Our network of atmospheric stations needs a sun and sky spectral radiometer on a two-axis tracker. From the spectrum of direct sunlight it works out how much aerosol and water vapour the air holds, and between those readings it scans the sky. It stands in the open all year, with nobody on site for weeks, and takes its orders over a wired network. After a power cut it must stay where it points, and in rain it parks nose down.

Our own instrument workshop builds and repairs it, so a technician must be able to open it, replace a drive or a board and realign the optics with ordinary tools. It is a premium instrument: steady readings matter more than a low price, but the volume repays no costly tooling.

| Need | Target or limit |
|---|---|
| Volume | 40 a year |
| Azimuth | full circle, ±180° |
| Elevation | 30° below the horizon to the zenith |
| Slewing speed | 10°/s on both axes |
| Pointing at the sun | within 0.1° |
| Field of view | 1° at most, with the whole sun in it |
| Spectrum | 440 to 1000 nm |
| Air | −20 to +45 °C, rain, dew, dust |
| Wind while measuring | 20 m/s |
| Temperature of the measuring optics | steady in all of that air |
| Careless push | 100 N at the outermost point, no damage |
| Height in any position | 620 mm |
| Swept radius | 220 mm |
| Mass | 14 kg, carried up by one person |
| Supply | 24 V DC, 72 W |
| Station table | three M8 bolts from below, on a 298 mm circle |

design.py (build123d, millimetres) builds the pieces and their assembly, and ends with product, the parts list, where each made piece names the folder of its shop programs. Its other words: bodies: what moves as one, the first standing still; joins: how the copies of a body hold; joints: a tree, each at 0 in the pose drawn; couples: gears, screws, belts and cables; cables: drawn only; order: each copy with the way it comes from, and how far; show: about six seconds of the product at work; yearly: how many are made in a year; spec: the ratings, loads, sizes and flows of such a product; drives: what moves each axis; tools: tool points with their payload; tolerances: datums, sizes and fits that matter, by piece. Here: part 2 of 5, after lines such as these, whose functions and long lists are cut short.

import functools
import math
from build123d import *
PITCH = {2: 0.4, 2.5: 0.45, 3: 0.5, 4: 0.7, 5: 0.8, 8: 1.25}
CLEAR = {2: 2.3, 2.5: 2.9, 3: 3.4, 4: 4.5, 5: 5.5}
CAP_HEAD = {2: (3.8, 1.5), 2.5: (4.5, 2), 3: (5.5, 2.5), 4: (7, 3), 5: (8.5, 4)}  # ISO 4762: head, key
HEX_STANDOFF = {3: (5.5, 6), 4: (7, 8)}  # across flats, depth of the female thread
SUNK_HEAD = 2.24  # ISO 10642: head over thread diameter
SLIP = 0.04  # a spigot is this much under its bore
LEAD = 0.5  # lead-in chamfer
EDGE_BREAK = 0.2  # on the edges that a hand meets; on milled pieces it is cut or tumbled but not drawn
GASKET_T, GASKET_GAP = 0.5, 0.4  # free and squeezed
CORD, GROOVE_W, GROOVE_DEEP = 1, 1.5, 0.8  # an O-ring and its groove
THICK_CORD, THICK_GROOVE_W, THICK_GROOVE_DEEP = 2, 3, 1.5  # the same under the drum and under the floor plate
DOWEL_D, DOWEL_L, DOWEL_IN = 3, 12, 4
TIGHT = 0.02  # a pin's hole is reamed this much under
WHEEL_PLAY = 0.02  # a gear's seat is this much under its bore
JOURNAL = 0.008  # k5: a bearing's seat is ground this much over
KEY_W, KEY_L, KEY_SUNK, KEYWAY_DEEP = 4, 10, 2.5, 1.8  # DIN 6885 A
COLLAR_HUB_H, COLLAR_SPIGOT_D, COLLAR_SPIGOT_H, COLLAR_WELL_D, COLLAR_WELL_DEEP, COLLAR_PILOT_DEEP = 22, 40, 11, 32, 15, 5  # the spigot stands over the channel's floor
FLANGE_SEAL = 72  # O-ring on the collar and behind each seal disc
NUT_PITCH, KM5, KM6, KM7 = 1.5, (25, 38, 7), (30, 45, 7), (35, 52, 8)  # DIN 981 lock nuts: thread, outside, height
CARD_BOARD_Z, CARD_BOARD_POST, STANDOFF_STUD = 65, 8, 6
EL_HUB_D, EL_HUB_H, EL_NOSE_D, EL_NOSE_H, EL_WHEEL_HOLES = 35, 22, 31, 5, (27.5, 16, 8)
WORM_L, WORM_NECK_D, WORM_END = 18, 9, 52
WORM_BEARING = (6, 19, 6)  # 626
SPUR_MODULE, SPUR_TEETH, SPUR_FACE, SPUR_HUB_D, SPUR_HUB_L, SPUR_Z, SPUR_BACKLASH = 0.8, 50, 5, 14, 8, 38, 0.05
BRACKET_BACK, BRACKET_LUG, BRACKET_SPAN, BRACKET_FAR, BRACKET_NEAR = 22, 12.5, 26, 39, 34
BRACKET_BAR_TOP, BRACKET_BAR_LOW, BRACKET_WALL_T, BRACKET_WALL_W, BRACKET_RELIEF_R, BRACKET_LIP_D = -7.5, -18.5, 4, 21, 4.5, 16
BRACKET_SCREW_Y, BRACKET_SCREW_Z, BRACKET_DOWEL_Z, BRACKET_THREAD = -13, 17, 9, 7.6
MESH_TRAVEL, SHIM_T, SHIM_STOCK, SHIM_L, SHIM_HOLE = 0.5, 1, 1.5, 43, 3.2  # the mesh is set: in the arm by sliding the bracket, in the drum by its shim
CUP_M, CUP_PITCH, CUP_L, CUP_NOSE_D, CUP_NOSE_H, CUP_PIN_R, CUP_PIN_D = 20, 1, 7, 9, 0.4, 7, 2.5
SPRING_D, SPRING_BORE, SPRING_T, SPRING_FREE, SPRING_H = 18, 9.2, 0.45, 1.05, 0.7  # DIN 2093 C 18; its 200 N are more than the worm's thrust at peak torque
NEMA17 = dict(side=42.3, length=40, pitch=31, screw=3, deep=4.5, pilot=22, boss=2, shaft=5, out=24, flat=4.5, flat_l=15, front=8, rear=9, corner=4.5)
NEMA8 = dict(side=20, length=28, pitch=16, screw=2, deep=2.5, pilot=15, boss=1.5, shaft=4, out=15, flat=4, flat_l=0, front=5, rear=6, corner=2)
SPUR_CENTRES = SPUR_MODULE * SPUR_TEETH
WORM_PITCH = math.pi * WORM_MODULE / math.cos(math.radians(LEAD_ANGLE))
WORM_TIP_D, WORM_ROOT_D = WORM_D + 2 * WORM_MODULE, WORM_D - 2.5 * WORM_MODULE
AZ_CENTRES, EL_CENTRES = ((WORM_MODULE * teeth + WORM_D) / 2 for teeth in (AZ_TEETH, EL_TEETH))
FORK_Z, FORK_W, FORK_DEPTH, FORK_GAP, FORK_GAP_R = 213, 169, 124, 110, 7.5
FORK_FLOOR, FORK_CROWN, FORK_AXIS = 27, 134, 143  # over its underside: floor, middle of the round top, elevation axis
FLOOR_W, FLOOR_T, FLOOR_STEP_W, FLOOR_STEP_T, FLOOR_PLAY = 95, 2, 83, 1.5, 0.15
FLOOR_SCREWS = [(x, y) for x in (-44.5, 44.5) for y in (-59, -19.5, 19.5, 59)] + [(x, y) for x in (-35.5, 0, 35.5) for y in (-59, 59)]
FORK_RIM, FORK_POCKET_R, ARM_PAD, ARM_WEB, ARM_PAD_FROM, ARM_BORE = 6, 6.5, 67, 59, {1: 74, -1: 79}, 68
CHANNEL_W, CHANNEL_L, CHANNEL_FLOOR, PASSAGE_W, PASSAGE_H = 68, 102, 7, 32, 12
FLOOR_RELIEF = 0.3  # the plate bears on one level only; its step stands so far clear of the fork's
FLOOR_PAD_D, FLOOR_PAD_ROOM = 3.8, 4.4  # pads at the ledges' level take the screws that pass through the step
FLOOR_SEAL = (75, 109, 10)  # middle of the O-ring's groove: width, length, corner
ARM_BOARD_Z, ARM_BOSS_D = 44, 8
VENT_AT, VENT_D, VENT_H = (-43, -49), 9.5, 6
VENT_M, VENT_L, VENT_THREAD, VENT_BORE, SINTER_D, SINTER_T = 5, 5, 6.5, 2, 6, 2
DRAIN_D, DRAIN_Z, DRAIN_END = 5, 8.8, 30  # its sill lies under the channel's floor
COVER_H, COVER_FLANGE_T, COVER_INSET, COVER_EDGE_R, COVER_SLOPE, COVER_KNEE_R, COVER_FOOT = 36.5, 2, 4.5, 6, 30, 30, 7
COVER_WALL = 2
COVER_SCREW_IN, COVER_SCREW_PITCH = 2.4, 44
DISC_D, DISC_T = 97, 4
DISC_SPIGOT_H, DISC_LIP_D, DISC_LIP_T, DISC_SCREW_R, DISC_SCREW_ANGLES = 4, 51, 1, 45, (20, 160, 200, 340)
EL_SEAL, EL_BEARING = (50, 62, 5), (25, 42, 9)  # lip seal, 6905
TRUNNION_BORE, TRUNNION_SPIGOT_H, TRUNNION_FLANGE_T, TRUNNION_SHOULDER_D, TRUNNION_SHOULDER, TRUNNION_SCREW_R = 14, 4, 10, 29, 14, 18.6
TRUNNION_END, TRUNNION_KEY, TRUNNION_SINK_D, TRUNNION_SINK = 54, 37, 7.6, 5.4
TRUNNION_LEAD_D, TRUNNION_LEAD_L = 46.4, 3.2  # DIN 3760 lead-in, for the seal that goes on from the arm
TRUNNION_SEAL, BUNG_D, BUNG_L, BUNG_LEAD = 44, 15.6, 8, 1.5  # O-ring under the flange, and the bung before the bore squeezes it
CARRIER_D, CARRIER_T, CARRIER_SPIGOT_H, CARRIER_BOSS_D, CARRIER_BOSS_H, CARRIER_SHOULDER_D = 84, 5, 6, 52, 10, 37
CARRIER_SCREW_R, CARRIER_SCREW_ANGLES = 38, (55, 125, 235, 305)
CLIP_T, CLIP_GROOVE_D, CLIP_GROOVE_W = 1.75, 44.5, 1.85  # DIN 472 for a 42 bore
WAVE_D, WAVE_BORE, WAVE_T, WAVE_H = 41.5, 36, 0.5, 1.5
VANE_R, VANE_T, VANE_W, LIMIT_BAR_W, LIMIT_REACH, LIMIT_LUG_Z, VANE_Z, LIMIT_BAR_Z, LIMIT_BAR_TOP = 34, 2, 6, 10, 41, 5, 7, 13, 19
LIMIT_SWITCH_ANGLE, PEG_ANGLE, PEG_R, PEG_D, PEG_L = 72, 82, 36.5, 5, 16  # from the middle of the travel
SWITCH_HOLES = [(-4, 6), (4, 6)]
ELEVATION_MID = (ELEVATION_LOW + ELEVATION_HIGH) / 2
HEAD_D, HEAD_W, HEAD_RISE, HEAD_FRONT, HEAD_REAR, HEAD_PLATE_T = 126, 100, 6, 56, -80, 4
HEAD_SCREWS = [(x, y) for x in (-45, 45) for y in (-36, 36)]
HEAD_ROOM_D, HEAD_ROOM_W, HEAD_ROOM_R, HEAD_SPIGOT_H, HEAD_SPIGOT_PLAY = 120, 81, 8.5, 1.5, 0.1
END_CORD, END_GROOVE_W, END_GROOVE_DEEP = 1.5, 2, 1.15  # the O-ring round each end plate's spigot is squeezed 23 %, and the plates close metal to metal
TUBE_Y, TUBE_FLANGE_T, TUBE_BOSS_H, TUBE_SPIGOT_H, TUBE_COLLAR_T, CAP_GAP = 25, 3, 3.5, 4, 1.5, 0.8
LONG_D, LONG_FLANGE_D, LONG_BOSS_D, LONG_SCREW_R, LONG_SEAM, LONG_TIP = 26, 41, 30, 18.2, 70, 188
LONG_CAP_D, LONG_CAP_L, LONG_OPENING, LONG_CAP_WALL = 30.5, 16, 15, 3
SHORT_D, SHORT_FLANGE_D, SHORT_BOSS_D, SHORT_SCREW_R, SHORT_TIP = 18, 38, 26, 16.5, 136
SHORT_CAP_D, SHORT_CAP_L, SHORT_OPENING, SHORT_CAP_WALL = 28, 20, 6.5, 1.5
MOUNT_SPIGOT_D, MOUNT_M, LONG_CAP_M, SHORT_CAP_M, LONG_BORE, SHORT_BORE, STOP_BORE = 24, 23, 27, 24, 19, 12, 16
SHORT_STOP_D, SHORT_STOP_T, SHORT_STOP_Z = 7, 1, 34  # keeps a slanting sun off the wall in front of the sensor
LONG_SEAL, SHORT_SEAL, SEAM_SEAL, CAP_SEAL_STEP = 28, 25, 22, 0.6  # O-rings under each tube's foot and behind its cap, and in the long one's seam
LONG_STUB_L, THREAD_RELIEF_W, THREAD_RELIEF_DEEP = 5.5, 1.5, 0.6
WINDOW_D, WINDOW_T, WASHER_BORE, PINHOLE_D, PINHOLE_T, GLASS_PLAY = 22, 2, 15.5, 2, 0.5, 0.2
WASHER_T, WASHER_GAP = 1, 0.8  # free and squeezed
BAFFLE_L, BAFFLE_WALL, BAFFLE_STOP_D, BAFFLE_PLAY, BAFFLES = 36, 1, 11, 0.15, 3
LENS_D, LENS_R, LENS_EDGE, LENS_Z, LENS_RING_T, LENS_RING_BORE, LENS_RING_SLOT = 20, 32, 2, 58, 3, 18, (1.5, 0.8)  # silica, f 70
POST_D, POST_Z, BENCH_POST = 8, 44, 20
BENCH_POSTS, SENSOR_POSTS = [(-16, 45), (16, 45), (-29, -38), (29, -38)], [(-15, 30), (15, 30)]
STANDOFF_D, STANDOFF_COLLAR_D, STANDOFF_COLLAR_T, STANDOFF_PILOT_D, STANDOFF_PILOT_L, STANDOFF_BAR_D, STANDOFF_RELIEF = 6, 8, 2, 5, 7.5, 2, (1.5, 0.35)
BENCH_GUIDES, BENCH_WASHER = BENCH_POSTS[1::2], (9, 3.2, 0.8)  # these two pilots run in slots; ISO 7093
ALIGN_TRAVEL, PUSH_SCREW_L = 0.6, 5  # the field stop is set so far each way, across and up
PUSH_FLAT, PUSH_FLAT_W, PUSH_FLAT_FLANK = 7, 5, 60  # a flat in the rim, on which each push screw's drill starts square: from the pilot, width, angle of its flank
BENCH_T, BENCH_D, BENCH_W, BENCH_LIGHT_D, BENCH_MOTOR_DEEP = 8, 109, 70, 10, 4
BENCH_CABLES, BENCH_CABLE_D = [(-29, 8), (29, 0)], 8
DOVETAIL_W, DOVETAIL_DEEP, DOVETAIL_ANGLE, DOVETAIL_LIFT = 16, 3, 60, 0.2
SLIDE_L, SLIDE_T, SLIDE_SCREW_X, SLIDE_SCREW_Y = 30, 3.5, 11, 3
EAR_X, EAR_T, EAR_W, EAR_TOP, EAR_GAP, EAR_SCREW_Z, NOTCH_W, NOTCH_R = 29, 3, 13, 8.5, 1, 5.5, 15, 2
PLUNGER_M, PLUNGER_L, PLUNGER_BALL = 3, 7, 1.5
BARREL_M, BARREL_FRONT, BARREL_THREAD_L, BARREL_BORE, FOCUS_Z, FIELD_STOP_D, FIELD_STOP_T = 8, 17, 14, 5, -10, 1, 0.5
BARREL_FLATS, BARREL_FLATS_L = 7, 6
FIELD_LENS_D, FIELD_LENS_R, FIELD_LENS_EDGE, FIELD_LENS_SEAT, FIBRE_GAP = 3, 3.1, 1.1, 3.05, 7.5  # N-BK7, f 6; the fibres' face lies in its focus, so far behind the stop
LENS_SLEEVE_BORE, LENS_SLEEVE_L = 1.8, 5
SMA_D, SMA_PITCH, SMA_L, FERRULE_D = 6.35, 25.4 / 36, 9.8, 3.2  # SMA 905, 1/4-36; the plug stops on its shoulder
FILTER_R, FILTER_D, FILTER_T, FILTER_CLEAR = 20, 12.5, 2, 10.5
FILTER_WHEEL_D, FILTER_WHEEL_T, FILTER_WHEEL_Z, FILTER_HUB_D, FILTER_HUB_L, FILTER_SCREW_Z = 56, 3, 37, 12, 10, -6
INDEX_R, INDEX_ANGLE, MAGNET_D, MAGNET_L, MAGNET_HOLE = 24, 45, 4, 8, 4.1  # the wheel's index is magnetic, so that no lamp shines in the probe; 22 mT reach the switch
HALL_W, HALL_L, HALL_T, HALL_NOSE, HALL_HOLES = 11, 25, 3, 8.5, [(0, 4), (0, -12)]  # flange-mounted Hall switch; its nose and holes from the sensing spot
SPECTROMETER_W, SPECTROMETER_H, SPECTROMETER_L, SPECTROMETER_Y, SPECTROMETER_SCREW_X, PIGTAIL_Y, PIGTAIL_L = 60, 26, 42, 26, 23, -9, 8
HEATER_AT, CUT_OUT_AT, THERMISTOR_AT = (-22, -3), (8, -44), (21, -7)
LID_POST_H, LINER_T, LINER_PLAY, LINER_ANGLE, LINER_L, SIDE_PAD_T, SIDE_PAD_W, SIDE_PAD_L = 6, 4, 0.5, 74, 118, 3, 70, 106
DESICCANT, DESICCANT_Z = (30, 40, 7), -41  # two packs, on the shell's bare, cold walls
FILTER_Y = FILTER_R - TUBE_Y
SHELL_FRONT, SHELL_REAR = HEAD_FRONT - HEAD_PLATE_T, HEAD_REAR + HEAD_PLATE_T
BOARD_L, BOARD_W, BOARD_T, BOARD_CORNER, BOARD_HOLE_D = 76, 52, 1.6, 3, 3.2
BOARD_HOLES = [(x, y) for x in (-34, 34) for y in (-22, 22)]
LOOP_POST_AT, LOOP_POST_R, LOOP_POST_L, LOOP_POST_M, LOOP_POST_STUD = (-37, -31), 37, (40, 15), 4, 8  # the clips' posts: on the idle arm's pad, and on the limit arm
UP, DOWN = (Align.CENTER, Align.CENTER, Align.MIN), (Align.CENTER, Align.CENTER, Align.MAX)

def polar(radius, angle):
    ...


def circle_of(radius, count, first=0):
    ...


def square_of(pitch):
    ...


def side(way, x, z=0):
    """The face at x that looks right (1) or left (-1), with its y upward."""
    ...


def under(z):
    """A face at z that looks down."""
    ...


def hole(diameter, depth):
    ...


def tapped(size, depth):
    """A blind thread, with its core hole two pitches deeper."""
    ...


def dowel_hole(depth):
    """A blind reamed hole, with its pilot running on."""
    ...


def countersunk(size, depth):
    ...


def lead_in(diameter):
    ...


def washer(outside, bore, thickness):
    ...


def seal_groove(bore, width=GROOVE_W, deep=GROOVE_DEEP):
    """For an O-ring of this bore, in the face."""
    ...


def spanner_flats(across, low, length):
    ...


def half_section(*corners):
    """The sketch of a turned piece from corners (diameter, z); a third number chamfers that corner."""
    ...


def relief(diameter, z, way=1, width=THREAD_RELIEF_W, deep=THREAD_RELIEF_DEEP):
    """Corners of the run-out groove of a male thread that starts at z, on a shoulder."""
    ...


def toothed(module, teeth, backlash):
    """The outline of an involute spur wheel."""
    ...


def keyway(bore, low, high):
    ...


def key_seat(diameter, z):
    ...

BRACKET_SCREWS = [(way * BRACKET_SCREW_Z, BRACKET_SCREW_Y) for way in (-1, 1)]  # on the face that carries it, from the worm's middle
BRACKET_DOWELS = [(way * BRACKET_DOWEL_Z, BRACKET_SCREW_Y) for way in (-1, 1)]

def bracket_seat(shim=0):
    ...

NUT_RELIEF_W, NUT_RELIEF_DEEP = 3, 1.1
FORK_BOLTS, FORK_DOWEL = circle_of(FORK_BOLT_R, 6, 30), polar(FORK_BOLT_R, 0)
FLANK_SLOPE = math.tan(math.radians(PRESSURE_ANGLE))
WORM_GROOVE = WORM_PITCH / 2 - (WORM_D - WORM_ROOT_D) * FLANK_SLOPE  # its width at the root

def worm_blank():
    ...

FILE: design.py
@functools.cache
def make_worm():
    """One right-hand start, with a groove on +x at its middle, and a flat for the gear's set screw."""
    root, top, narrow = WORM_ROOT_D / 2, WORM_TIP_D / 2 + 0.1, WORM_GROOVE / 2
    wide = narrow + (top - root) * FLANK_SLOPE
    groove = Face(Wire.make_polygon([(root, 0, -narrow), (top, 0, -wide), (top, 0, wide), (root, 0, narrow)]))
    turn = Solid.sweep(groove, Edge.make_helix(WORM_PITCH, WORM_PITCH, root), is_frenet=True)
    turns = math.ceil(WORM_L / 2 / WORM_PITCH + 0.5)
    with BuildPart() as shaft:
        add(worm_blank(), rotation=(0, 0, 45))
        for k in range(-turns, turns):
            add(Pos(0, 0, k * WORM_PITCH) * turn, mode=Mode.SUBTRACT)
        with Locations((0, NEMA17["flat"] - NEMA17["shaft"] / 2, SPUR_Z)):
            Box(WORM_NECK_D, WORM_NECK_D, WORM_END, align=(Align.CENTER, Align.MIN, Align.MIN), mode=Mode.SUBTRACT)
    return shaft.part


SPUR_SCREW_Z = SPUR_FACE + SPUR_HUB_L / 2


def spur_blank():
    tip, bore = SPUR_MODULE * (SPUR_TEETH + 2), NEMA17["shaft"] + 0.01
    with BuildPart() as blank:
        revolve(half_section((bore, 0), (tip, 0), (tip, SPUR_FACE), (SPUR_HUB_D, SPUR_FACE), (SPUR_HUB_D, SPUR_FACE + SPUR_HUB_L, LEAD), (bore, SPUR_FACE + SPUR_HUB_L)))
    return blank.part


def make_spur_gear():
    """Cut in brass for the worm, and in stainless steel for the motor."""
    with BuildPart() as gear:
        extrude(toothed(SPUR_MODULE, SPUR_TEETH, SPUR_BACKLASH), SPUR_FACE)
        with Locations((0, 0, SPUR_FACE)):
            hole(SPUR_HUB_D - 2, SPUR_FACE)
        add(spur_blank() & Cylinder(SPUR_HUB_D, 4 * SPUR_HUB_L, mode=Mode.PRIVATE))
        with Locations(Pos(0, SPUR_HUB_D / 2, SPUR_SCREW_Z) * Rot(-90, 0, 0)):
            hole(3, SPUR_HUB_D / 2)
    return gear.part


MOTOR_Z = BRACKET_NEAR - BRACKET_WALL_T
CUP_LOCK = Pos(0, BRACKET_BAR_LOW, CUP_L / 2 - BRACKET_FAR) * Rot(90, 0, 0)  # a set screw holds the preload cup
MOTOR_SCREWS = [(x, y - SPUR_CENTRES) for x, y in square_of(NEMA17["pitch"])]


def make_worm_bracket():
    """z along the worm, the motor under it, the mounting face toward -x."""
    low = (Align.MIN, Align.MIN, Align.MIN)
    with BuildPart() as bracket:
        with Locations((-BRACKET_BACK, BRACKET_BAR_LOW, -BRACKET_FAR)):
            Box(BRACKET_BACK - BRACKET_LUG, BRACKET_BAR_TOP - BRACKET_BAR_LOW, BRACKET_FAR + BRACKET_NEAR, align=low)
        for start, end in ((-BRACKET_FAR, -BRACKET_SPAN), (BRACKET_SPAN, BRACKET_NEAR)):
            with Locations((-BRACKET_LUG, BRACKET_BAR_LOW, start)):
                Box(2 * BRACKET_LUG, BRACKET_LUG - BRACKET_BAR_LOW, end - start, align=low)
        with Locations((-BRACKET_BACK, -SPUR_CENTRES - BRACKET_WALL_W, MOTOR_Z)):
            Box(BRACKET_BACK + BRACKET_WALL_W, SPUR_CENTRES + BRACKET_WALL_W + BRACKET_BAR_LOW, BRACKET_WALL_T, align=low)
        with Locations(Pos(0, BRACKET_BAR_LOW, MOTOR_Z - BRACKET_RELIEF_R) * Rot(0, 90, 0)):  # the cutter's corner clears the motor
            Cylinder(BRACKET_RELIEF_R, 2 * BRACKET_BACK, mode=Mode.SUBTRACT)
        with Locations(under(-BRACKET_FAR)):
            hole(CUP_M, CUP_L + 1.5 * CUP_PITCH)
            hole(WORM_BEARING[1], BRACKET_FAR + BRACKET_SPAN + WORM_BEARING[2])
        with Locations((0, 0, BRACKET_NEAR)):
            hole(BRACKET_LIP_D, BRACKET_WALL_T)
            with Locations((0, -SPUR_CENTRES)):
                hole(NEMA17["pilot"] + 0.1, BRACKET_WALL_T)
            with Locations(*MOTOR_SCREWS):
                hole(CLEAR[3], BRACKET_WALL_T)
        with BuildSketch(Plane((-BRACKET_LUG, 0, 0), x_dir=(0, 0, -1), z_dir=(1, 0, 0))):
            with Locations(*BRACKET_SCREWS):
                Circle(CLEAR[4] / 2)
            with Locations(*BRACKET_DOWELS):  # the dowels keep it square while it slides toward the wheel
                SlotOverall(DOWEL_D + SLIP + MESH_TRAVEL, DOWEL_D + SLIP, rotation=90)
        extrude(amount=BRACKET_LUG - BRACKET_BACK, mode=Mode.SUBTRACT)
        with Locations(CUP_LOCK):
            hole(3, -BRACKET_BAR_LOW)
    return bracket.part


def make_mesh_shim():
    """Lies between the azimuth housing and its worm bracket, and is ground from thicker sheet to suit each mesh, which it can so open or close."""
    with BuildPart() as shim:
        with BuildSketch():
            with Locations((0, BRACKET_SCREW_Y)):
                RectangleRounded(SHIM_L, BRACKET_BAR_TOP - BRACKET_BAR_LOW, 1)
            for places, diameter in ((BRACKET_SCREWS, CLEAR[4]), (BRACKET_DOWELS, SHIM_HOLE)):
                with Locations(*places):
                    Circle(diameter / 2, mode=Mode.SUBTRACT)
        extrude(amount=SHIM_T)
    return shim.part


def cup_blank():
    with BuildPart() as blank:
        revolve(half_section((0, -CUP_L), (CUP_M, -CUP_L, 0.7), (CUP_M, -SPRING_H, 0.7), (CUP_NOSE_D, -SPRING_H), (CUP_NOSE_D, CUP_NOSE_H - SPRING_H), (0, CUP_NOSE_H - SPRING_H)))
    return blank.part


def make_preload_cup():
    """Sets the disc spring against the far bearing's outer ring, so that the worm has no end play, hot or cold; turned by a pin spanner."""
    with BuildPart() as cup:
        add(cup_blank())
        with Locations(*circle_of(CUP_PIN_R, 2)):
            hole(CUP_PIN_D, CUP_L)
    return cup.part


# ================================================================ fork
COVER_SCREW_R = FORK_DEPTH / 2 - COVER_SCREW_IN
COVER_SCREWS = ([polar(COVER_SCREW_R, angle) for angle in (45, 90, 135)] + [(x * COVER_SCREW_R, -k * COVER_SCREW_PITCH) for x in (-1, 1) for k in range(3)]
                + [(x * COVER_SCREW_R, COVER_SCREW_IN - FORK_CROWN) for x in (-1, 0, 1)])  # from the middle of the round top
CARRIER_SCREWS = [polar(CARRIER_SCREW_R, angle) for angle in CARRIER_SCREW_ANGLES]
DISC_SCREWS = [polar(DISC_SCREW_R, angle) for angle in DISC_SCREW_ANGLES]
FLOOR_SEAT, PASSAGE_Z = FORK_FLOOR - FLOOR_T - FLOOR_STEP_T, CHANNEL_FLOOR + PASSAGE_H / 2
FLOOR_PADS, FLOOR_GROOVE_DEEP = [(x, y) for x, y in FLOOR_SCREWS if abs(x) < FLOOR_STEP_W / 2], THICK_GROOVE_DEEP - FLOOR_RELIEF


def arm_outline(inset=0, corner=0, below=0):
    """An arm seen from the side, about the middle of its round top."""
    radius = FORK_DEPTH / 2 - inset
    with BuildSketch() as outline:
        Circle(radius)
        Rectangle(2 * radius, FORK_CROWN - inset + below, align=(Align.CENTER, Align.MAX))
        if corner:
            fillet(outline.vertices().group_by(Axis.Y)[0], corner)
    return outline.sketch


def floor_seal_line(out=0):
    """The middle of the floor's O-ring groove, or a line so far outside it."""
    width, length, corner = FLOOR_SEAL
    with BuildSketch() as outline:
        RectangleRounded(width + 2 * out, length + 2 * out, corner + out)
    return outline.sketch


def make_fork():
    with BuildPart() as fork:
        extrude(side(1, 0, FORK_CROWN) * arm_outline(), FORK_W / 2, both=True)
        with BuildSketch(Plane.XZ) as gap:
            with Locations((0, FORK_FLOOR)):
                Rectangle(FORK_GAP, 2 * FORK_AXIS, align=(Align.CENTER, Align.MIN))
            fillet(gap.vertices().group_by(Axis.Y)[0], FORK_GAP_R)
            for width, z in ((FLOOR_W, FORK_FLOOR - FLOOR_T), (FLOOR_STEP_W, FLOOR_SEAT)):
                with Locations((0, z)):
                    Rectangle(width, FORK_FLOOR, align=(Align.CENTER, Align.MIN))
        extrude(amount=FORK_DEPTH, both=True, mode=Mode.SUBTRACT)
        with BuildSketch(Plane.XY.offset(CHANNEL_FLOOR)):
            RectangleRounded(CHANNEL_W, CHANNEL_L, FORK_POCKET_R)
        extrude(amount=FORK_FLOOR, mode=Mode.SUBTRACT)
        extrude(Pos(0, 0, FLOOR_SEAT) * (floor_seal_line(THICK_GROOVE_W / 2) - floor_seal_line(-THICK_GROOVE_W / 2)), -FLOOR_GROOVE_DEEP, mode=Mode.SUBTRACT)
        with Locations(*[(x, y, FLOOR_SEAT) for x, y in FLOOR_PADS]):
            Cylinder(FLOOR_PAD_D / 2, FLOOR_STEP_T, align=UP)
        for way in (1, -1):
            extrude(side(way, ARM_PAD, FORK_CROWN) * arm_outline(FORK_RIM, FORK_POCKET_R), FORK_W, mode=Mode.SUBTRACT)
            with BuildSketch(side(way, ARM_WEB)):  # the web is thin below the bearing pad
                with Locations((0, FORK_RIM)):
                    RectangleRounded(FORK_DEPTH - 2 * FORK_RIM, ARM_PAD_FROM[way] - FORK_RIM, FORK_POCKET_R, align=(Align.CENTER, Align.MIN))
                if way < 0:
                    with Locations(*[(x, ARM_BOARD_Z + y) for x, y in BOARD_HOLES]):
                        Circle(ARM_BOSS_D / 2, mode=Mode.SUBTRACT)
            extrude(amount=FORK_W, mode=Mode.SUBTRACT)
            with BuildSketch(side(way, ARM_WEB, PASSAGE_Z)):
                SlotOverall(PASSAGE_W, PASSAGE_H)
            extrude(amount=CHANNEL_W / 2 - ARM_WEB - 1, mode=Mode.SUBTRACT)
            with Locations(side(way, FORK_W / 2, FORK_CROWN)):
                with Locations(*COVER_SCREWS):
                    tapped(2, 6.5)
            with Locations(side(way, ARM_PAD, FORK_AXIS)):
                hole(ARM_BORE, ARM_PAD - FORK_GAP / 2)
                with Locations(*CARRIER_SCREWS):
                    tapped(4, 8.2)
                with Locations(*DISC_SCREWS):
                    hole(CLEAR[3], ARM_PAD - FORK_GAP / 2)
        with Locations(side(1, ARM_PAD, FORK_AXIS - EL_CENTRES)):
            bracket_seat()
        with Locations(side(-1, ARM_PAD, ARM_BOARD_Z)):
            with Locations(*BOARD_HOLES):
                tapped(3, 7.5)
        with Locations(side(-1, ARM_PAD, FORK_AXIS) * Pos(*LOOP_POST_AT)):
            tapped(LOOP_POST_M, LOOP_POST_STUD + LEAD)
        with Locations(side(-1, ARM_WEB, DRAIN_Z) * Pos(-VENT_AT[1], 0)):  # arms and channel drain and breathe through the brass pin
            hole(DRAIN_D, ARM_WEB - DRAIN_END)
        with Locations(Pos(*VENT_AT) * under(0)):
            hole(VENT_M, VENT_THREAD)
            hole(VENT_M - PITCH[VENT_M], DRAIN_Z)
        with Locations((0, 0, CHANNEL_FLOOR)):
            hole(COLLAR_SPIGOT_D, CHANNEL_FLOOR)
            with Locations(*FORK_BOLTS):
                hole(CLEAR[5], CHANNEL_FLOOR)
            with Locations(FORK_DOWEL):
                hole(DOWEL_D + SLIP, CHANNEL_FLOOR)
        with Locations(*[(x, y, FORK_FLOOR - FLOOR_T) for x, y in FLOOR_SCREWS]):
            tapped(2, 6.7)
    return fork.part


def make_floor_plate():
    with BuildPart() as plate:
        Box(FLOOR_W - 2 * FLOOR_PLAY, FORK_DEPTH, FLOOR_T, align=DOWN)
        Box(FLOOR_STEP_W - 2 * FLOOR_PLAY, FORK_DEPTH, FLOOR_T + FLOOR_STEP_T - FLOOR_RELIEF, align=DOWN)
        with Locations(*[(x, y, -FLOOR_T) for x, y in FLOOR_PADS]):
            hole(FLOOR_PAD_ROOM, FLOOR_STEP_T)
        with Locations(*FLOOR_SCREWS):
            countersunk(2, FLOOR_T)
    return plate.part


def cover_body(wall):
    """The cover's bowl, or with a wall the room in it: the arm's outline, cut by a sloping underside that rounds into the outer face."""
    slope, top, start = math.radians(COVER_SLOPE), COVER_H - wall, -2 * COVER_EDGE_R
    foot = lambda z: COVER_FOOT - FORK_CROWN + wall / math.cos(slope) + (z - COVER_FLANGE_T) * math.tan(slope)
    with BuildPart() as body:
        with BuildSketch(Plane.YZ) as profile:
            Polygon((foot(start), start), (FORK_DEPTH, start), (FORK_DEPTH, top), (foot(top), top), align=None)
            fillet(profile.vertices().sort_by_distance((foot(top), top))[0], COVER_KNEE_R - wall)
        extrude(amount=FORK_DEPTH, both=True)
        extrude(Pos(0, 0, start) * arm_outline(COVER_INSET + wall, below=FORK_DEPTH), 2 * COVER_H, mode=Mode.INTERSECT)
        crown = [e for e in body.edges() if e.center().Z > start + 1 and (abs(e.center().X) > 1 or e.center().Y > 0) and e.bounding_box().size.Y > 1]
        fillet(crown, COVER_EDGE_R - wall)
        split(bisect_by=Plane.XY)
    return body.part


def make_side_cover():
    with BuildPart() as cover:
        extrude(arm_outline(), COVER_FLANGE_T)
        add(cover_body(0))
        add(cover_body(COVER_WALL), mode=Mode.SUBTRACT)
        with Locations(*[(x, y, COVER_FLANGE_T) for x, y in COVER_SCREWS]):
            hole(CLEAR[2], COVER_FLANGE_T)
    return cover.part


def make_cover_gasket():
    with BuildPart() as gasket:
        with BuildSketch():
            add(arm_outline())
            add(arm_outline(FORK_RIM, FORK_POCKET_R), mode=Mode.SUBTRACT)
            with Locations(*COVER_SCREWS):
                Circle(CLEAR[2] / 2, mode=Mode.SUBTRACT)
        extrude(amount=GASKET_T)
    return gasket.part


def make_breather_pin():
    with BuildPart() as pin:
        revolve(half_section((VENT_BORE, SINTER_T - VENT_H), (SINTER_D, SINTER_T - VENT_H), (SINTER_D, -VENT_H), (VENT_D, -VENT_H, 1.2), (VENT_D, 0),
                             *relief(VENT_M, 0), (VENT_M, VENT_L, LEAD), (VENT_BORE, VENT_L)))
    return pin.part


# ================================================================ elevation bearings
def disc_blank():
    with BuildPart() as blank:
        revolve(half_section((DISC_LIP_D, -DISC_T, 0.3), (DISC_D, -DISC_T, LEAD), (DISC_D, 0), (ARM_BORE - SLIP, 0), (ARM_BORE - SLIP, DISC_SPIGOT_H, LEAD),
                             (EL_SEAL[1], DISC_SPIGOT_H, LEAD), (EL_SEAL[1], DISC_LIP_T - DISC_T), (DISC_LIP_D, DISC_LIP_T - DISC_T)))
    return blank.part


def make_seal_disc():
    with BuildPart() as disc:
        add(disc_blank())
        with Locations(*DISC_SCREWS):
            hole(3, DISC_T)
        seal_groove(FLANGE_SEAL)
    return disc.part


TRUNNION_SCREWS, TRUNNION_DOWEL = circle_of(TRUNNION_SCREW_R, 4, 45), polar(TRUNNION_SCREW_R, 180)
TRUNNION_NUT = TRUNNION_SHOULDER + EL_BEARING[2] + EL_HUB_H
TRUNNION_THREAD = (TRUNNION_NUT + 1, TRUNNION_END)


def trunnion_blank():
    shaft = EL_BEARING[0]
    with BuildPart() as blank:
        revolve(half_section(
            (TRUNNION_BORE, -TRUNNION_SPIGOT_H, 1), (shaft - SLIP, -TRUNNION_SPIGOT_H, LEAD), (shaft - SLIP, 0), (EL_SEAL[0], 0, 0.3), (EL_SEAL[0], TRUNNION_FLANGE_T - TRUNNION_LEAD_L),
            (TRUNNION_LEAD_D, TRUNNION_FLANGE_T), (TRUNNION_SHOULDER_D, TRUNNION_FLANGE_T), (TRUNNION_SHOULDER_D, TRUNNION_SHOULDER), (shaft + JOURNAL, TRUNNION_SHOULDER),
            (shaft + JOURNAL, TRUNNION_NUT - EL_HUB_H), (shaft - WHEEL_PLAY, TRUNNION_NUT - EL_HUB_H), (shaft - WHEEL_PLAY, TRUNNION_THREAD[0] - NUT_RELIEF_W),
            *relief(KM5[0], TRUNNION_THREAD[0] - NUT_RELIEF_W, 1, NUT_RELIEF_W, NUT_RELIEF_DEEP), (KM5[0], TRUNNION_END, 1), (TRUNNION_BORE, TRUNNION_END, 1)))
    return blank.part


def make_trunnion():
    with BuildPart() as trunnion:
        add(trunnion_blank())
        key_seat(EL_BEARING[0], TRUNNION_KEY)
        with Locations((0, 0, TRUNNION_FLANGE_T)):
            with Locations(*TRUNNION_SCREWS):
                hole(CLEAR[4], TRUNNION_FLANGE_T)
                hole(TRUNNION_SINK_D, TRUNNION_SINK)
            with Locations(TRUNNION_DOWEL):
                hole(DOWEL_D + SLIP, TRUNNION_FLANGE_T)
    return trunnion.part


CARRIER_SEAT = HEAD_W / 2 + TRUNNION_SHOULDER - ARM_PAD  # the bearing's inner face, from the arm's pad
CARRIER_GROOVE = CARRIER_SEAT + EL_BEARING[2]
LIMIT_SWITCHES = [Rot(0, 0, 270 + way * LIMIT_SWITCH_ANGLE) * Pos(VANE_R, 0, CARRIER_T) * Rot(0, 0, 90 + 90 * way) for way in (-1, 1)]
LIMIT_SWITCH_SCREWS = [tuple((place * Pos(*at)).position)[:2] for place in LIMIT_SWITCHES for at in SWITCH_HOLES]
PEGS = [polar(PEG_R, 90 + way * PEG_ANGLE) for way in (-1, 1)]
LIMIT_AIM = Rot(0, 0, 90 - ELEVATION_MID)

def carrier_blank(located):
    """The drive side locates its bearing by a circlip; the idle side leaves room for a wave washer."""
    seat, floor = EL_BEARING[1], CARRIER_SEAT if located else CARRIER_SEAT - WAVE_H
    groove = [(seat, CARRIER_GROOVE + CLIP_GROOVE_W), (CLIP_GROOVE_D, CARRIER_GROOVE + CLIP_GROOVE_W), (CLIP_GROOVE_D, CARRIER_GROOVE), (seat, CARRIER_GROOVE)] if located else []
    shoulder = CARRIER_SHOULDER_D if located else WAVE_BORE
    with BuildPart() as blank:
        revolve(half_section((shoulder, -CARRIER_SPIGOT_H), (ARM_BORE - SLIP, -CARRIER_SPIGOT_H, LEAD), (ARM_BORE - SLIP, 0), (CARRIER_D, 0), (CARRIER_D, CARRIER_T, LEAD),
                             (CARRIER_BOSS_D, CARRIER_T), (CARRIER_BOSS_D, CARRIER_BOSS_H, LEAD), (seat, CARRIER_BOSS_H, LEAD), *groove, (seat, floor), (shoulder, floor)))
    return blank.part


def make_drive_carrier():
    with BuildPart() as carrier:
        add(carrier_blank(True))
        with Locations(*[(x, y, CARRIER_T) for x, y in CARRIER_SCREWS]):
            hole(CLEAR[4], CARRIER_T)
    return carrier.part


def make_idle_carrier():
    with BuildPart() as carrier:
        add(carrier_blank(False))
        for places, diameter in ((CARRIER_SCREWS, CLEAR[4]), (LIMIT_SWITCH_SCREWS, 2), (PEGS, PEG_D - TIGHT)):
            with Locations(*[(x, y, CARRIER_T) for x, y in places]):
                hole(diameter, CARRIER_T + CARRIER_SPIGOT_H)
    return carrier.part


def make_limit_arm():
    """The vane at one end passes the limit switches; the lug at the other meets the pegs just beyond them, and carries the moving end of the leads' loop."""
    bore, aim = EL_BEARING[0], LIMIT_AIM
    with BuildPart() as arm:
        Cylinder(EL_NOSE_D / 2, EL_HUB_H, align=UP)
        with BuildSketch(Plane.XY.offset(LIMIT_BAR_Z)) as bar:
            Circle(EL_HUB_D / 2)
            with Locations(aim * Pos((LIMIT_REACH - VANE_R - VANE_T / 2) / 2, 0)):
                Rectangle(LIMIT_REACH + VANE_R + VANE_T / 2, LIMIT_BAR_W)
            fillet([v for v in bar.vertices() if abs(math.hypot(v.X, v.Y) - EL_HUB_D / 2) < 0.01], 3.5)
        extrude(amount=LIMIT_BAR_TOP - LIMIT_BAR_Z)
        with Locations(aim * Pos(LIMIT_REACH, 0, LIMIT_LUG_Z)):
            Box(LIMIT_BAR_W, LIMIT_BAR_W, LIMIT_BAR_Z - LIMIT_LUG_Z, align=(Align.MAX, Align.CENTER, Align.MIN))
        with Locations(aim * Pos(-VANE_R, 0, VANE_Z)):
            Box(VANE_T, VANE_W, LIMIT_BAR_Z - VANE_Z, align=UP)
        with Locations((0, 0, EL_HUB_H)):
            hole(bore, EL_HUB_H)
        with Locations(aim * Pos(LOOP_POST_R, 0, LIMIT_BAR_TOP)):
            tapped(LOOP_POST_M, LOOP_POST_STUD + 1)
        keyway(bore, 0, EL_HUB_H)
    return arm.part


# ================================================================ probe
def flatted(diameter, width, corner=0):
    with BuildSketch() as outline:
        Circle(diameter / 2)
        Rectangle(width, diameter + 2, mode=Mode.INTERSECT)
        if corner:
            fillet([v for v in outline.vertices() if abs(v.Y) > 1], corner)
    return outline.sketch


def head_room(play=0):
    return flatted(HEAD_ROOM_D - 2 * play, HEAD_ROOM_W - 2 * play, HEAD_ROOM_R - play)


def end_seal_line(out):
    """A line so far outside an end plate's spigot."""
    return head_room(HEAD_SPIGOT_PLAY - out)


def make_probe_shell():
    wall = (HEAD_W - HEAD_ROOM_W) / 2
    with BuildPart() as shell:
        with BuildSketch(Plane.XY.offset(SHELL_REAR)):
            add(flatted(HEAD_D, HEAD_W))
            add(head_room(), mode=Mode.SUBTRACT)
        extrude(amount=SHELL_FRONT - SHELL_REAR)
        with Locations(Pos(0, 0, SHELL_FRONT), under(SHELL_REAR)):
            with Locations(*HEAD_SCREWS):
                tapped(3, 7)
        with Locations(*[Pos(0, -HEAD_RISE) * Rot(-90, 0, 0) * side(way, HEAD_W / 2).location for way in (1, -1)]):
            hole(EL_BEARING[0], wall)
            lead_in(EL_BEARING[0])
            seal_groove(TRUNNION_SEAL)
            with Locations(*TRUNNION_SCREWS):
                hole(4, wall)
            with Locations(TRUNNION_DOWEL):
                dowel_hole(DOWEL_IN)
    return shell.part


LONG_SCREWS, SHORT_SCREWS = circle_of(LONG_SCREW_R, 3, 90), circle_of(SHORT_SCREW_R, 3, 90)
TUBE_SCREWS = [(x, y - TUBE_Y) for x, y in LONG_SCREWS] + [(x, y + TUBE_Y) for x, y in SHORT_SCREWS]
LID_T = HEAD_PLATE_T + HEAD_SPIGOT_H


def end_plate(posts, height, thread):
    """Closes the shell: outer face at z = 0, a spigot with the O-ring's groove round it and tapped posts on its back."""
    with BuildPart() as plate:
        extrude(flatted(HEAD_D, HEAD_W), -HEAD_PLATE_T)
        extrude(Pos(0, 0, -HEAD_PLATE_T) * end_seal_line(END_GROOVE_W), END_GROOVE_DEEP, mode=Mode.SUBTRACT)
        extrude(head_room(HEAD_SPIGOT_PLAY), -LID_T)
        with Locations(*posts):
            Cylinder(POST_D / 2, height, align=DOWN)
        with Locations(*[Pos(x, y) * under(-height) for x, y in posts]):
            tapped(3, thread)
        with Locations(*HEAD_SCREWS):
            hole(CLEAR[3], HEAD_PLATE_T)
    return plate.part


def make_front_plate():
    with BuildPart() as plate:
        add(end_plate(BENCH_POSTS + SENSOR_POSTS, HEAD_FRONT - POST_Z, 7.5))
        for y, diameter, seal in ((-TUBE_Y, MOUNT_SPIGOT_D, LONG_SEAL), (TUBE_Y, SHORT_D, SHORT_SEAL)):
            with Locations((0, y)):
                hole(diameter, LID_T)
                seal_groove(seal)
        with Locations(*TUBE_SCREWS):
            tapped(2, 3.7)
    return plate.part


def make_rear_lid():
    return end_plate(BOARD_HOLES, LID_T + LID_POST_H, 7.5)


def tube_foot(spigot, flange, boss, neck):
    """Outer corners of a tube's flanged foot, which stands on z = 0."""
    top = TUBE_FLANGE_T + TUBE_BOSS_H
    return [(spigot - SLIP, -TUBE_SPIGOT_H, LEAD), (spigot - SLIP, 0), (flange, 0, EDGE_BREAK), (flange, TUBE_FLANGE_T, 0.3), (boss, TUBE_FLANGE_T), (boss, top, 0.3), (neck, top)]


def tube_head(neck, collar, seat, size, cap_from, end):
    """Outer corners of a tube's collar, of the O-ring's seat and of the thread for its cap."""
    top = cap_from - CAP_GAP
    return [(neck, top - TUBE_COLLAR_T), (collar, top - TUBE_COLLAR_T, EDGE_BREAK), (collar, top, EDGE_BREAK), (seat, top), (seat, top + CAP_SEAL_STEP), *relief(size, top + CAP_SEAL_STEP), (size, end, LEAD)]


LONG_STACK = WINDOW_T + 2 * WASHER_GAP  # between the cap's wall and the tube's end
SHORT_STACK = LONG_STACK + PINHOLE_T
LONG_END, SHORT_END = LONG_TIP - LONG_CAP_WALL - LONG_STACK, SHORT_TIP - SHORT_CAP_WALL - SHORT_STACK
LENS_SEAT, MOUNT_TOP = LENS_Z - HEAD_FRONT, LONG_SEAM - HEAD_FRONT
MOUNT_THREAD_FROM, MOUNT_THREAD_TO = LENS_SEAT + LENS_EDGE - 0.5, MOUNT_TOP - THREAD_RELIEF_W


def mount_blank():
    gland = SEAM_SEAL + 2 * GROOVE_DEEP
    with BuildPart() as blank:
        revolve(half_section((STOP_BORE, -TUBE_SPIGOT_H), *tube_foot(MOUNT_SPIGOT_D, LONG_FLANGE_D, LONG_BOSS_D, LONG_D), (LONG_D, MOUNT_TOP, 0.2), (gland, MOUNT_TOP, 0.3),
                             (gland, MOUNT_THREAD_TO), (MOUNT_M, MOUNT_THREAD_TO), (MOUNT_M, MOUNT_THREAD_FROM), (LENS_D + 0.1, MOUNT_THREAD_FROM), (LENS_D + 0.1, LENS_SEAT), (STOP_BORE, LENS_SEAT)))
    return blank.part


def make_lens_mount():
    with BuildPart() as mount:
        add(mount_blank())
        with Locations(*[(x, y, TUBE_FLANGE_T) for x, y in LONG_SCREWS]):
            hole(CLEAR[2], TUBE_FLANGE_T)
    return mount.part


def make_long_tube():
    end = LONG_END - LONG_SEAM
    with BuildPart() as tube:
        revolve(half_section((STOP_BORE, -LONG_STUB_L), (MOUNT_M, -LONG_STUB_L, LEAD), *relief(MOUNT_M, 0, -1, deep=(MOUNT_M - SEAM_SEAL) / 2)[::-1], (LONG_D, 0, 0.2),
                             *tube_head(LONG_D, LONG_CAP_D, LONG_SEAL, LONG_CAP_M, LONG_TIP - LONG_CAP_L - LONG_SEAM, end),
                             (LONG_BORE, end, 0.3), (LONG_BORE, end - BAFFLES * BAFFLE_L), (STOP_BORE, end - BAFFLES * BAFFLE_L)))
    return tube.part


def short_tube_blank():
    end = SHORT_END - HEAD_FRONT
    with BuildPart() as blank:
        revolve(half_section((SHORT_BORE, -TUBE_SPIGOT_H), *tube_foot(SHORT_D, SHORT_FLANGE_D, SHORT_BOSS_D, SHORT_D),
                             *tube_head(SHORT_D, SHORT_CAP_D, SHORT_SEAL, SHORT_CAP_M, SHORT_TIP - SHORT_CAP_L - HEAD_FRONT, end), (SHORT_BORE, end),
                             (SHORT_BORE, SHORT_STOP_Z + SHORT_STOP_T), (SHORT_STOP_D, SHORT_STOP_Z + SHORT_STOP_T), (SHORT_STOP_D, SHORT_STOP_Z), (SHORT_BORE, SHORT_STOP_Z)))
    return blank.part


def make_short_tube():
    with BuildPart() as tube:
        add(short_tube_blank())
        with Locations(*[(x, y, TUBE_FLANGE_T) for x, y in SHORT_SCREWS]):
            hole(CLEAR[2], TUBE_FLANGE_T)
    return tube.part


def tube_cap(outside, length, opening, wall, size, stack):
    """Its front face is z = 0; it stops on the tube's end when the window's washers are squeezed."""
    with BuildPart() as cap:
        revolve(half_section((opening, 0, 0.3), (outside, 0, 0.3), (outside, -length, 0.2), (size, -length), (size, -wall - stack),
                             (WINDOW_D + GLASS_PLAY, -wall - stack), (WINDOW_D + GLASS_PLAY, -wall), (opening, -wall)))
    return cap.part


def make_long_cap():
    return tube_cap(LONG_CAP_D, LONG_CAP_L, LONG_OPENING, LONG_CAP_WALL, LONG_CAP_M, LONG_STACK)


def make_short_cap():
    return tube_cap(SHORT_CAP_D, SHORT_CAP_L, SHORT_OPENING, SHORT_CAP_WALL, SHORT_CAP_M, SHORT_STACK)


def make_window_washer():
    return washer(WINDOW_D, WASHER_BORE, WASHER_T)


def make_pinhole_disc():
    return washer(WINDOW_D, PINHOLE_D, PINHOLE_T)


def make_baffle():
    outside = LONG_BORE - BAFFLE_PLAY
    with BuildPart() as baffle:
        revolve(half_section((BAFFLE_STOP_D, 0), (outside, 0, 0.3), (outside, BAFFLE_L), (outside - 2 * BAFFLE_WALL, BAFFLE_L), (outside - 2 * BAFFLE_WALL, BAFFLE_WALL), (BAFFLE_STOP_D, BAFFLE_WALL)))
    return baffle.part


def lens_rise(diameter, outside=LENS_D, radius=LENS_R, edge=LENS_EDGE):
    """Height of a lens's curved face at this diameter."""
    return edge + math.sqrt(radius**2 - diameter**2 / 4) - math.sqrt(radius**2 - outside**2 / 4)


def lens_ring_blank():
    with BuildPart() as blank:
        revolve(half_section((LENS_RING_BORE, 0), (MOUNT_M, 0, LEAD), (MOUNT_M, LENS_RING_T, LEAD), (LENS_RING_BORE, LENS_RING_T)))
    return blank.part


def make_lens_ring():
    with BuildPart() as ring:
        add(lens_ring_blank())
        with Locations((0, 0, LENS_RING_T)):  # slot for the key
            Box(2 * MOUNT_M, *LENS_RING_SLOT, align=DOWN, mode=Mode.SUBTRACT)
    return ring.part


INDEX_SWITCH = Pos(0, FILTER_Y) * Pos(*polar(INDEX_R, INDEX_ANGLE))
INDEX_SWITCH_SCREWS = [tuple((INDEX_SWITCH * Pos(*at)).position)[:2] for at in HALL_HOLES]
FILTER_MOTOR_SCREWS = [(x, y + FILTER_Y) for x, y in square_of(NEMA8["pitch"])]
SPECTROMETER_SCREWS = [(way * SPECTROMETER_SCREW_X, SPECTROMETER_Y) for way in (-1, 1)]


def dovetail(low):
    """Corners (y, z) of the dovetail, from its mouth at z = 0 to low."""
    half = lambda z: DOVETAIL_W / 2 - (DOVETAIL_DEEP - z) / math.tan(math.radians(DOVETAIL_ANGLE))
    return [(-half(0), 0), (half(0), 0), (half(low), low), (-half(low), low)]


def standoff_blank():
    collar, end, pilot = BENCH_POST - STANDOFF_COLLAR_T, BENCH_POST + STANDOFF_PILOT_L, STANDOFF_PILOT_D - SLIP
    with BuildPart() as blank:
        revolve(half_section((0, -STANDOFF_STUD), (3, -STANDOFF_STUD, 0.3), *relief(3, 0, -1, *STANDOFF_RELIEF)[::-1], (STANDOFF_D, 0), (STANDOFF_D, collar), (STANDOFF_COLLAR_D, collar),
                             (STANDOFF_COLLAR_D, BENCH_POST), (pilot, BENCH_POST), (pilot, end, 0.3), (0, end)))
    return blank.part


def make_bench_standoff():
    """Slim and of stainless steel, it passes little of the bench's heat. Its pilot guides the bench; a tommy bar tightens it."""
    with BuildPart() as standoff:
        add(standoff_blank())
        with Locations((0, 0, BENCH_POST + STANDOFF_PILOT_L)):
            tapped(3, STANDOFF_PILOT_L)
        with Locations(side(1, STANDOFF_D / 2, BENCH_POST / 2)):
            hole(STANDOFF_BAR_D, STANDOFF_D)
    return standoff.part


PUSH_SCREWS = [Pos(x, y, BENCH_T / 2) * Rot(math.copysign(90, -y), 0, 0) for x, y in BENCH_GUIDES]  # from the two pilots, up and down to the bench's rim
EAR_PULL, EAR_PUSH = (side(1, EAR_X + EAR_T, EAR_SCREW_Z).location * Pos(way * SLIDE_SCREW_Y, 0) for way in (-1, 1))
SLIDE_LOCKS, SLIDE_PLUNGERS = ([(x * SLIDE_SCREW_X, way * x * SLIDE_SCREW_Y) for x in (-1, 1)] for way in (-1, 1))


def make_optical_bench():
    """Its rear face is z = 0. Two opposed screws in its rim bear on the pilots, and set the field stop up and down."""
    room = STANDOFF_PILOT_D + 2 * ALIGN_TRAVEL
    with BuildPart() as bench:
        with BuildSketch():
            add(flatted(BENCH_D, BENCH_W))
            with Locations(*[Pos(x, y) * Rot(0, 0, 0 if y > 0 else 180) * Pos(0, PUSH_FLAT) for x, y in BENCH_GUIDES]):
                Trapezoid(PUSH_FLAT_W + PUSH_FLAT / math.tan(math.radians(PUSH_FLAT_FLANK)), PUSH_FLAT / 2, PUSH_FLAT_FLANK, align=(Align.CENTER, Align.MAX))
                RectangleRounded(PUSH_FLAT_W + 2 * NOTCH_R, PUSH_FLAT, NOTCH_R, align=(Align.CENTER, Align.MIN), mode=Mode.SUBTRACT)
            with Locations((EAR_X - EAR_GAP, -TUBE_Y)):
                RectangleRounded(BENCH_W, NOTCH_W, NOTCH_R, align=(Align.MIN, Align.CENTER), mode=Mode.SUBTRACT)
            with Locations(*BENCH_GUIDES):
                SlotOverall(room, STANDOFF_PILOT_D, rotation=90, mode=Mode.SUBTRACT)
        extrude(amount=BENCH_T)
        with BuildSketch(Plane.YZ):
            with Locations((-TUBE_Y, 0)):
                Polygon(*dovetail(DOVETAIL_DEEP), align=None)
        extrude(amount=BENCH_W, both=True, mode=Mode.SUBTRACT)
        with BuildSketch():
            with Locations((0, FILTER_Y)):
                RectangleRounded(NEMA8["side"] + 0.8, NEMA8["side"] + 0.8, 2.5)
        extrude(amount=BENCH_MOTOR_DEEP, mode=Mode.SUBTRACT)
        for places, diameter in (([(0, -TUBE_Y)], BENCH_LIGHT_D), ([(0, FILTER_Y)], NEMA8["pilot"] + 0.1), (FILTER_MOTOR_SCREWS, CLEAR[2]), (SPECTROMETER_SCREWS, CLEAR[3]), (BENCH_POSTS[::2], room),
                                 ([*INDEX_SWITCH_SCREWS, HEATER_AT, CUT_OUT_AT, THERMISTOR_AT], 3), (BENCH_CABLES, BENCH_CABLE_D)):
            with Locations(*[(x, y, BENCH_T) for x, y in places]):
                hole(diameter, BENCH_T)
        with Locations(*PUSH_SCREWS):
            Cylinder(3 / 2, 3 * PUSH_SCREW_L, align=UP, mode=Mode.SUBTRACT)
        with Locations(Pos(-EAR_T - EAR_GAP, -TUBE_Y) * EAR_PULL):
            tapped(2.5, 7.5)
    return bench.part


def make_dovetail_slide():
    """Carries the fibre barrel. A pull screw and a push screw in its ear set it across, while two ball plungers keep it on the groove's flanks; two set screws then lock it there."""
    high = DOVETAIL_DEEP - DOVETAIL_LIFT
    mouth = dovetail(high)[1][0]
    with BuildPart() as slide:
        with BuildSketch(Plane.YZ.offset(-SLIDE_L / 2)):
            Polygon(*dovetail(high), align=None)
        extrude(amount=SLIDE_L / 2 + EAR_X + EAR_T)
        Box(SLIDE_L, 2 * mouth, SLIDE_T, align=DOWN)
        with Locations((EAR_X, 0, high)):
            Box(EAR_T, EAR_W, EAR_TOP - high, align=(Align.MIN, Align.CENTER, Align.MIN))
        for places, diameter in (([(0, 0)], BARREL_M), (SLIDE_LOCKS, 3), (SLIDE_PLUNGERS, PLUNGER_M)):
            with Locations(*[(x, y, high) for x, y in places]):
                hole(diameter, high + SLIDE_T)
        for place, diameter in ((EAR_PULL, CLEAR[2.5]), (EAR_PUSH, 2.5)):
            with Locations(place):
                hole(diameter, EAR_T)
    return slide.part


BARREL_L = BARREL_FRONT - FOCUS_Z


def barrel_blank():
    neck, seat, end = BARREL_M - 2 * THREAD_RELIEF_DEEP, LEAD - FIBRE_GAP, -FIBRE_GAP - SMA_L
    with BuildPart() as blank:
        revolve(half_section((FIELD_STOP_D, 0), (FIELD_LENS_SEAT, 0), (FIELD_LENS_SEAT, seat), (FERRULE_D, seat), (FERRULE_D, end, 0.3), (SMA_D, end, LEAD),
                             *relief(SMA_D, -FIBRE_GAP, -1)[::-1], (BARREL_M, -FIBRE_GAP, 0.3),
                             (BARREL_M, BARREL_L - BARREL_THREAD_L - THREAD_RELIEF_W), (neck, BARREL_L - BARREL_THREAD_L - THREAD_RELIEF_W), (neck, BARREL_L - BARREL_THREAD_L),
                             (BARREL_M, BARREL_L - BARREL_THREAD_L), (BARREL_M, BARREL_L, LEAD), (BARREL_BORE, BARREL_L), (BARREL_BORE, FIELD_STOP_T), (FIELD_STOP_D, FIELD_STOP_T)))
    return blank.part


def make_fibre_barrel():
    """The field stop lies at z = 0, with the field lens's seat behind it; the long thread sets the focus, and the short one takes an SMA 905 plug."""
    with BuildPart() as barrel:
        add(barrel_blank())
        spanner_flats(BARREL_FLATS, -FIBRE_GAP, BARREL_FLATS_L)
    return barrel.part


def make_lens_sleeve():
    """Bonded into the barrel, it holds the field lens against the stop."""
    with BuildPart() as sleeve:
        revolve(half_section((LENS_SLEEVE_BORE, 0), (FIELD_LENS_D, 0, 0.3), (FIELD_LENS_D, LENS_SLEEVE_L), (LENS_SLEEVE_BORE, LENS_SLEEVE_L)))
    return sleeve.part


FILTER_PLACES = [polar(FILTER_R, angle) for angle in (270, 0, 180)]  # the two attenuators and the open place; the fourth stays dark
FILTER_SEAT = FILTER_WHEEL_T - FILTER_T


def filter_wheel_blank():
    bore = NEMA8["shaft"] + 0.01
    with BuildPart() as blank:
        revolve(half_section((bore, -FILTER_HUB_L), (FILTER_HUB_D, -FILTER_HUB_L, LEAD), (FILTER_HUB_D, 0), (FILTER_WHEEL_D, 0), (FILTER_WHEEL_D, FILTER_WHEEL_T, 0.3), (bore, FILTER_WHEEL_T)))
    return blank.part


def make_filter_wheel():
    with BuildPart() as wheel:
        add(filter_wheel_blank())
        with Locations((0, 0, FILTER_WHEEL_T)):
            with Locations(*FILTER_PLACES):
                hole(FILTER_D + GLASS_PLAY, FILTER_T)
                hole(FILTER_CLEAR, FILTER_WHEEL_T)
            with Locations(polar(INDEX_R, INDEX_ANGLE)):
                hole(MAGNET_HOLE, FILTER_WHEEL_T)
        with Locations(Pos(0, -FILTER_HUB_D / 2, FILTER_SCREW_Z) * Rot(90, 0, 0)):
            hole(3, FILTER_HUB_D / 2)
    return wheel.part


def make_arch_liner():
    with BuildPart() as liner:
        with BuildSketch(Plane.YZ):
            with Locations((HEAD_ROOM_D / 2, 0)):
                Rectangle(LINER_T, LINER_L, align=(Align.MAX, Align.MIN))
        revolve(axis=Axis.Z, revolution_arc=LINER_ANGLE)
    return liner.part


SIDE_PAD_MIDDLE = HEAD_FRONT - LID_T - 1 - SIDE_PAD_L / 2


def make_side_liner():
    with BuildPart() as pad:
        with BuildSketch():
            Rectangle(SIDE_PAD_L, SIDE_PAD_W)
            with Locations((-SIDE_PAD_MIDDLE, -HEAD_RISE)):
                Circle(EL_BEARING[0] / 2 - 2, mode=Mode.SUBTRACT)
            with Locations((DESICCANT_Z - SIDE_PAD_MIDDLE, 0)):
                Rectangle(DESICCANT[0] + 2, DESICCANT[1] + 2, mode=Mode.SUBTRACT)
        extrude(amount=SIDE_PAD_T)
    return pad.part


def make_lid_liner():
    with BuildPart() as pad:
        with BuildSketch():
            add(head_room(LINER_PLAY))
            with Locations(*BOARD_HOLES):
                Circle(POST_D / 2 + 0.3, mode=Mode.SUBTRACT)
        extrude(amount=LINER_T)
    return pad.part


# ================================================================ circuit boards
def board():
    with BuildPart() as bare:
        with BuildSketch():
            RectangleRounded(BOARD_L, BOARD_W, BOARD_CORNER)
            with Locations(*BOARD_HOLES):
                Circle(BOARD_HOLE_D / 2, mode=Mode.SUBTRACT)
        extrude(amount=BOARD_T)
    return bare.part


def make_axis_board():
    return board()


def make_power_board():
    return board()


# ================================================================ bought pieces
def hex_socket(key, depth):
    with BuildSketch() as socket:
        RegularPolygon(key / 2, 6, major_radius=False)
    return extrude(socket.sketch, -depth, mode=Mode.PRIVATE)


@functools.cache
def make_cap_screw(size, length):
    head, key = CAP_HEAD[size]
    with BuildPart() as screw:
        revolve(half_section((0, -length), (size, -length, 0.12 * size), (size, 0), (head, 0), (head, size, 0.1 * size), (0, size)))
        add(Pos(0, 0, size) * hex_socket(key, 0.55 * size), mode=Mode.SUBTRACT)
    return screw.part


@functools.cache
def make_sunk_screw(size, length):
    with BuildPart() as screw:
        revolve(half_section((0, -length), (size, -length, 0.1 * size), (size, (1 - SUNK_HEAD) * size / 2), (SUNK_HEAD * size, 0), (0, 0)))
        add(hex_socket(0.65 * size, 0.44 * size), mode=Mode.SUBTRACT)
    return screw.part


@functools.cache
def make_set_screw(size, length):
    with BuildPart() as screw:
        revolve(half_section((0, -length), (size, -length, 0.12 * size), (size, 0), (0, 0)))
        add(hex_socket(size / 2, size / 2), mode=Mode.SUBTRACT)
    return screw.part


@functools.cache
def make_dowel(diameter, length):
    with BuildPart() as pin:
        revolve(half_section((0, 0), (diameter, 0, diameter / 10), (diameter, length, diameter / 10), (0, length)))
    return pin.part


def make_stud(size, length):
    with BuildPart() as stud:
        revolve(half_section((0, -length), (size, -length, 0.075 * size), (size, 0, 0.075 * size), (0, 0)))
    return stud.part


def make_nut(size, flats, height):
    with BuildPart() as nut:
        revolve(half_section((size, 0), (1.16 * flats, 0, 0.1 * size), (1.16 * flats, height, 0.1 * size), (size, height)))
        with BuildSketch():
            RegularPolygon(flats / 2, 6, major_radius=False)
        extrude(amount=height, mode=Mode.INTERSECT)
    return nut.part


@functools.cache
def make_lock_nut(size, outside, height):
    with BuildPart() as nut:
        revolve(half_section((size, 0), (size + 6, 0), (outside, 2), (outside, height, 0.3), (size, height)))
        with PolarLocations(outside / 2, 4):
            Box(4, 5, 3 * height, mode=Mode.SUBTRACT)
    return nut.part


@functools.cache
def make_standoff(length, stud=STANDOFF_STUD, size=3):
    """Male-female."""
    flats, deep = HEX_STANDOFF[size]
    with BuildPart() as standoff:
        with BuildSketch():
            RegularPolygon(flats / 2, 6, major_radius=False, rotation=30)
        extrude(amount=length)
        revolve(half_section((0, -stud), (size, -stud, 0.3), (size, 0), (0, 0)))
        with Locations((0, 0, length)):
            hole(size, deep)
    return standoff.part


def make_key():
    with BuildPart() as key:
        with BuildSketch():
            SlotOverall(KEY_L, KEY_W)
        extrude(amount=KEY_W)
        chamfer(key.edges().group_by(Axis.Z)[0] + key.edges().group_by(Axis.Z)[-1], 0.2)
    return key.part


@functools.cache
def make_inner_ring(bore, outside, width):
    land = bore + 0.32 * (outside - bore)
    with BuildPart() as ring:
        revolve(half_section((bore, 0, 0.3), (land, 0), (land, width), (bore, width, 0.3)))
    return ring.part


@functools.cache
def make_outer_ring(bore, outside, width):
    # balls, cage and seals are drawn as one with it, 0.3 back from the faces
    inner, land = bore + 0.32 * (outside - bore) + 0.06, outside - 0.3 * (outside - bore)
    with BuildPart() as ring:
        revolve(half_section((inner, 0.3), (land, 0.3), (land, 0), (outside, 0, 0.3), (outside, width, 0.3), (land, width), (land, width - 0.3), (inner, width - 0.3)))
    return ring.part


def make_lip_seal(shaft, outside, width, dust_lip=False):
    """Its air side lies on z = 0."""
    room = outside - shaft
    case = [(0.93, 0), (1, 0.1), (1, 0.9), (0.93, 1), (0.76, 1), (0.72, 0.95), (0.72, 0.28)]
    lip = [(0.3, 0.28), (0.25, 0.42), (0.4, 0.6), (0.4, 0.88), (0.3, 0.95), (0.23, 0.95), (0, 0.72), (0.205, 0.28)]
    lip += [(0, 0.06), (0.04, 0.02), (0.21, 0.12), (0.22, 0)] if dust_lip else [(0.22, 0)]
    with BuildPart() as seal:
        revolve(half_section(*[(shaft + a * room, b * width) for a, b in case], *[(shaft + 2 * a * width, b * width) for a, b in lip]))
    return seal.part


@functools.cache
def make_o_ring(bore, cord=CORD):
    with BuildPart() as ring:
        Torus((bore + cord) / 2, cord / 2)
    return ring.part
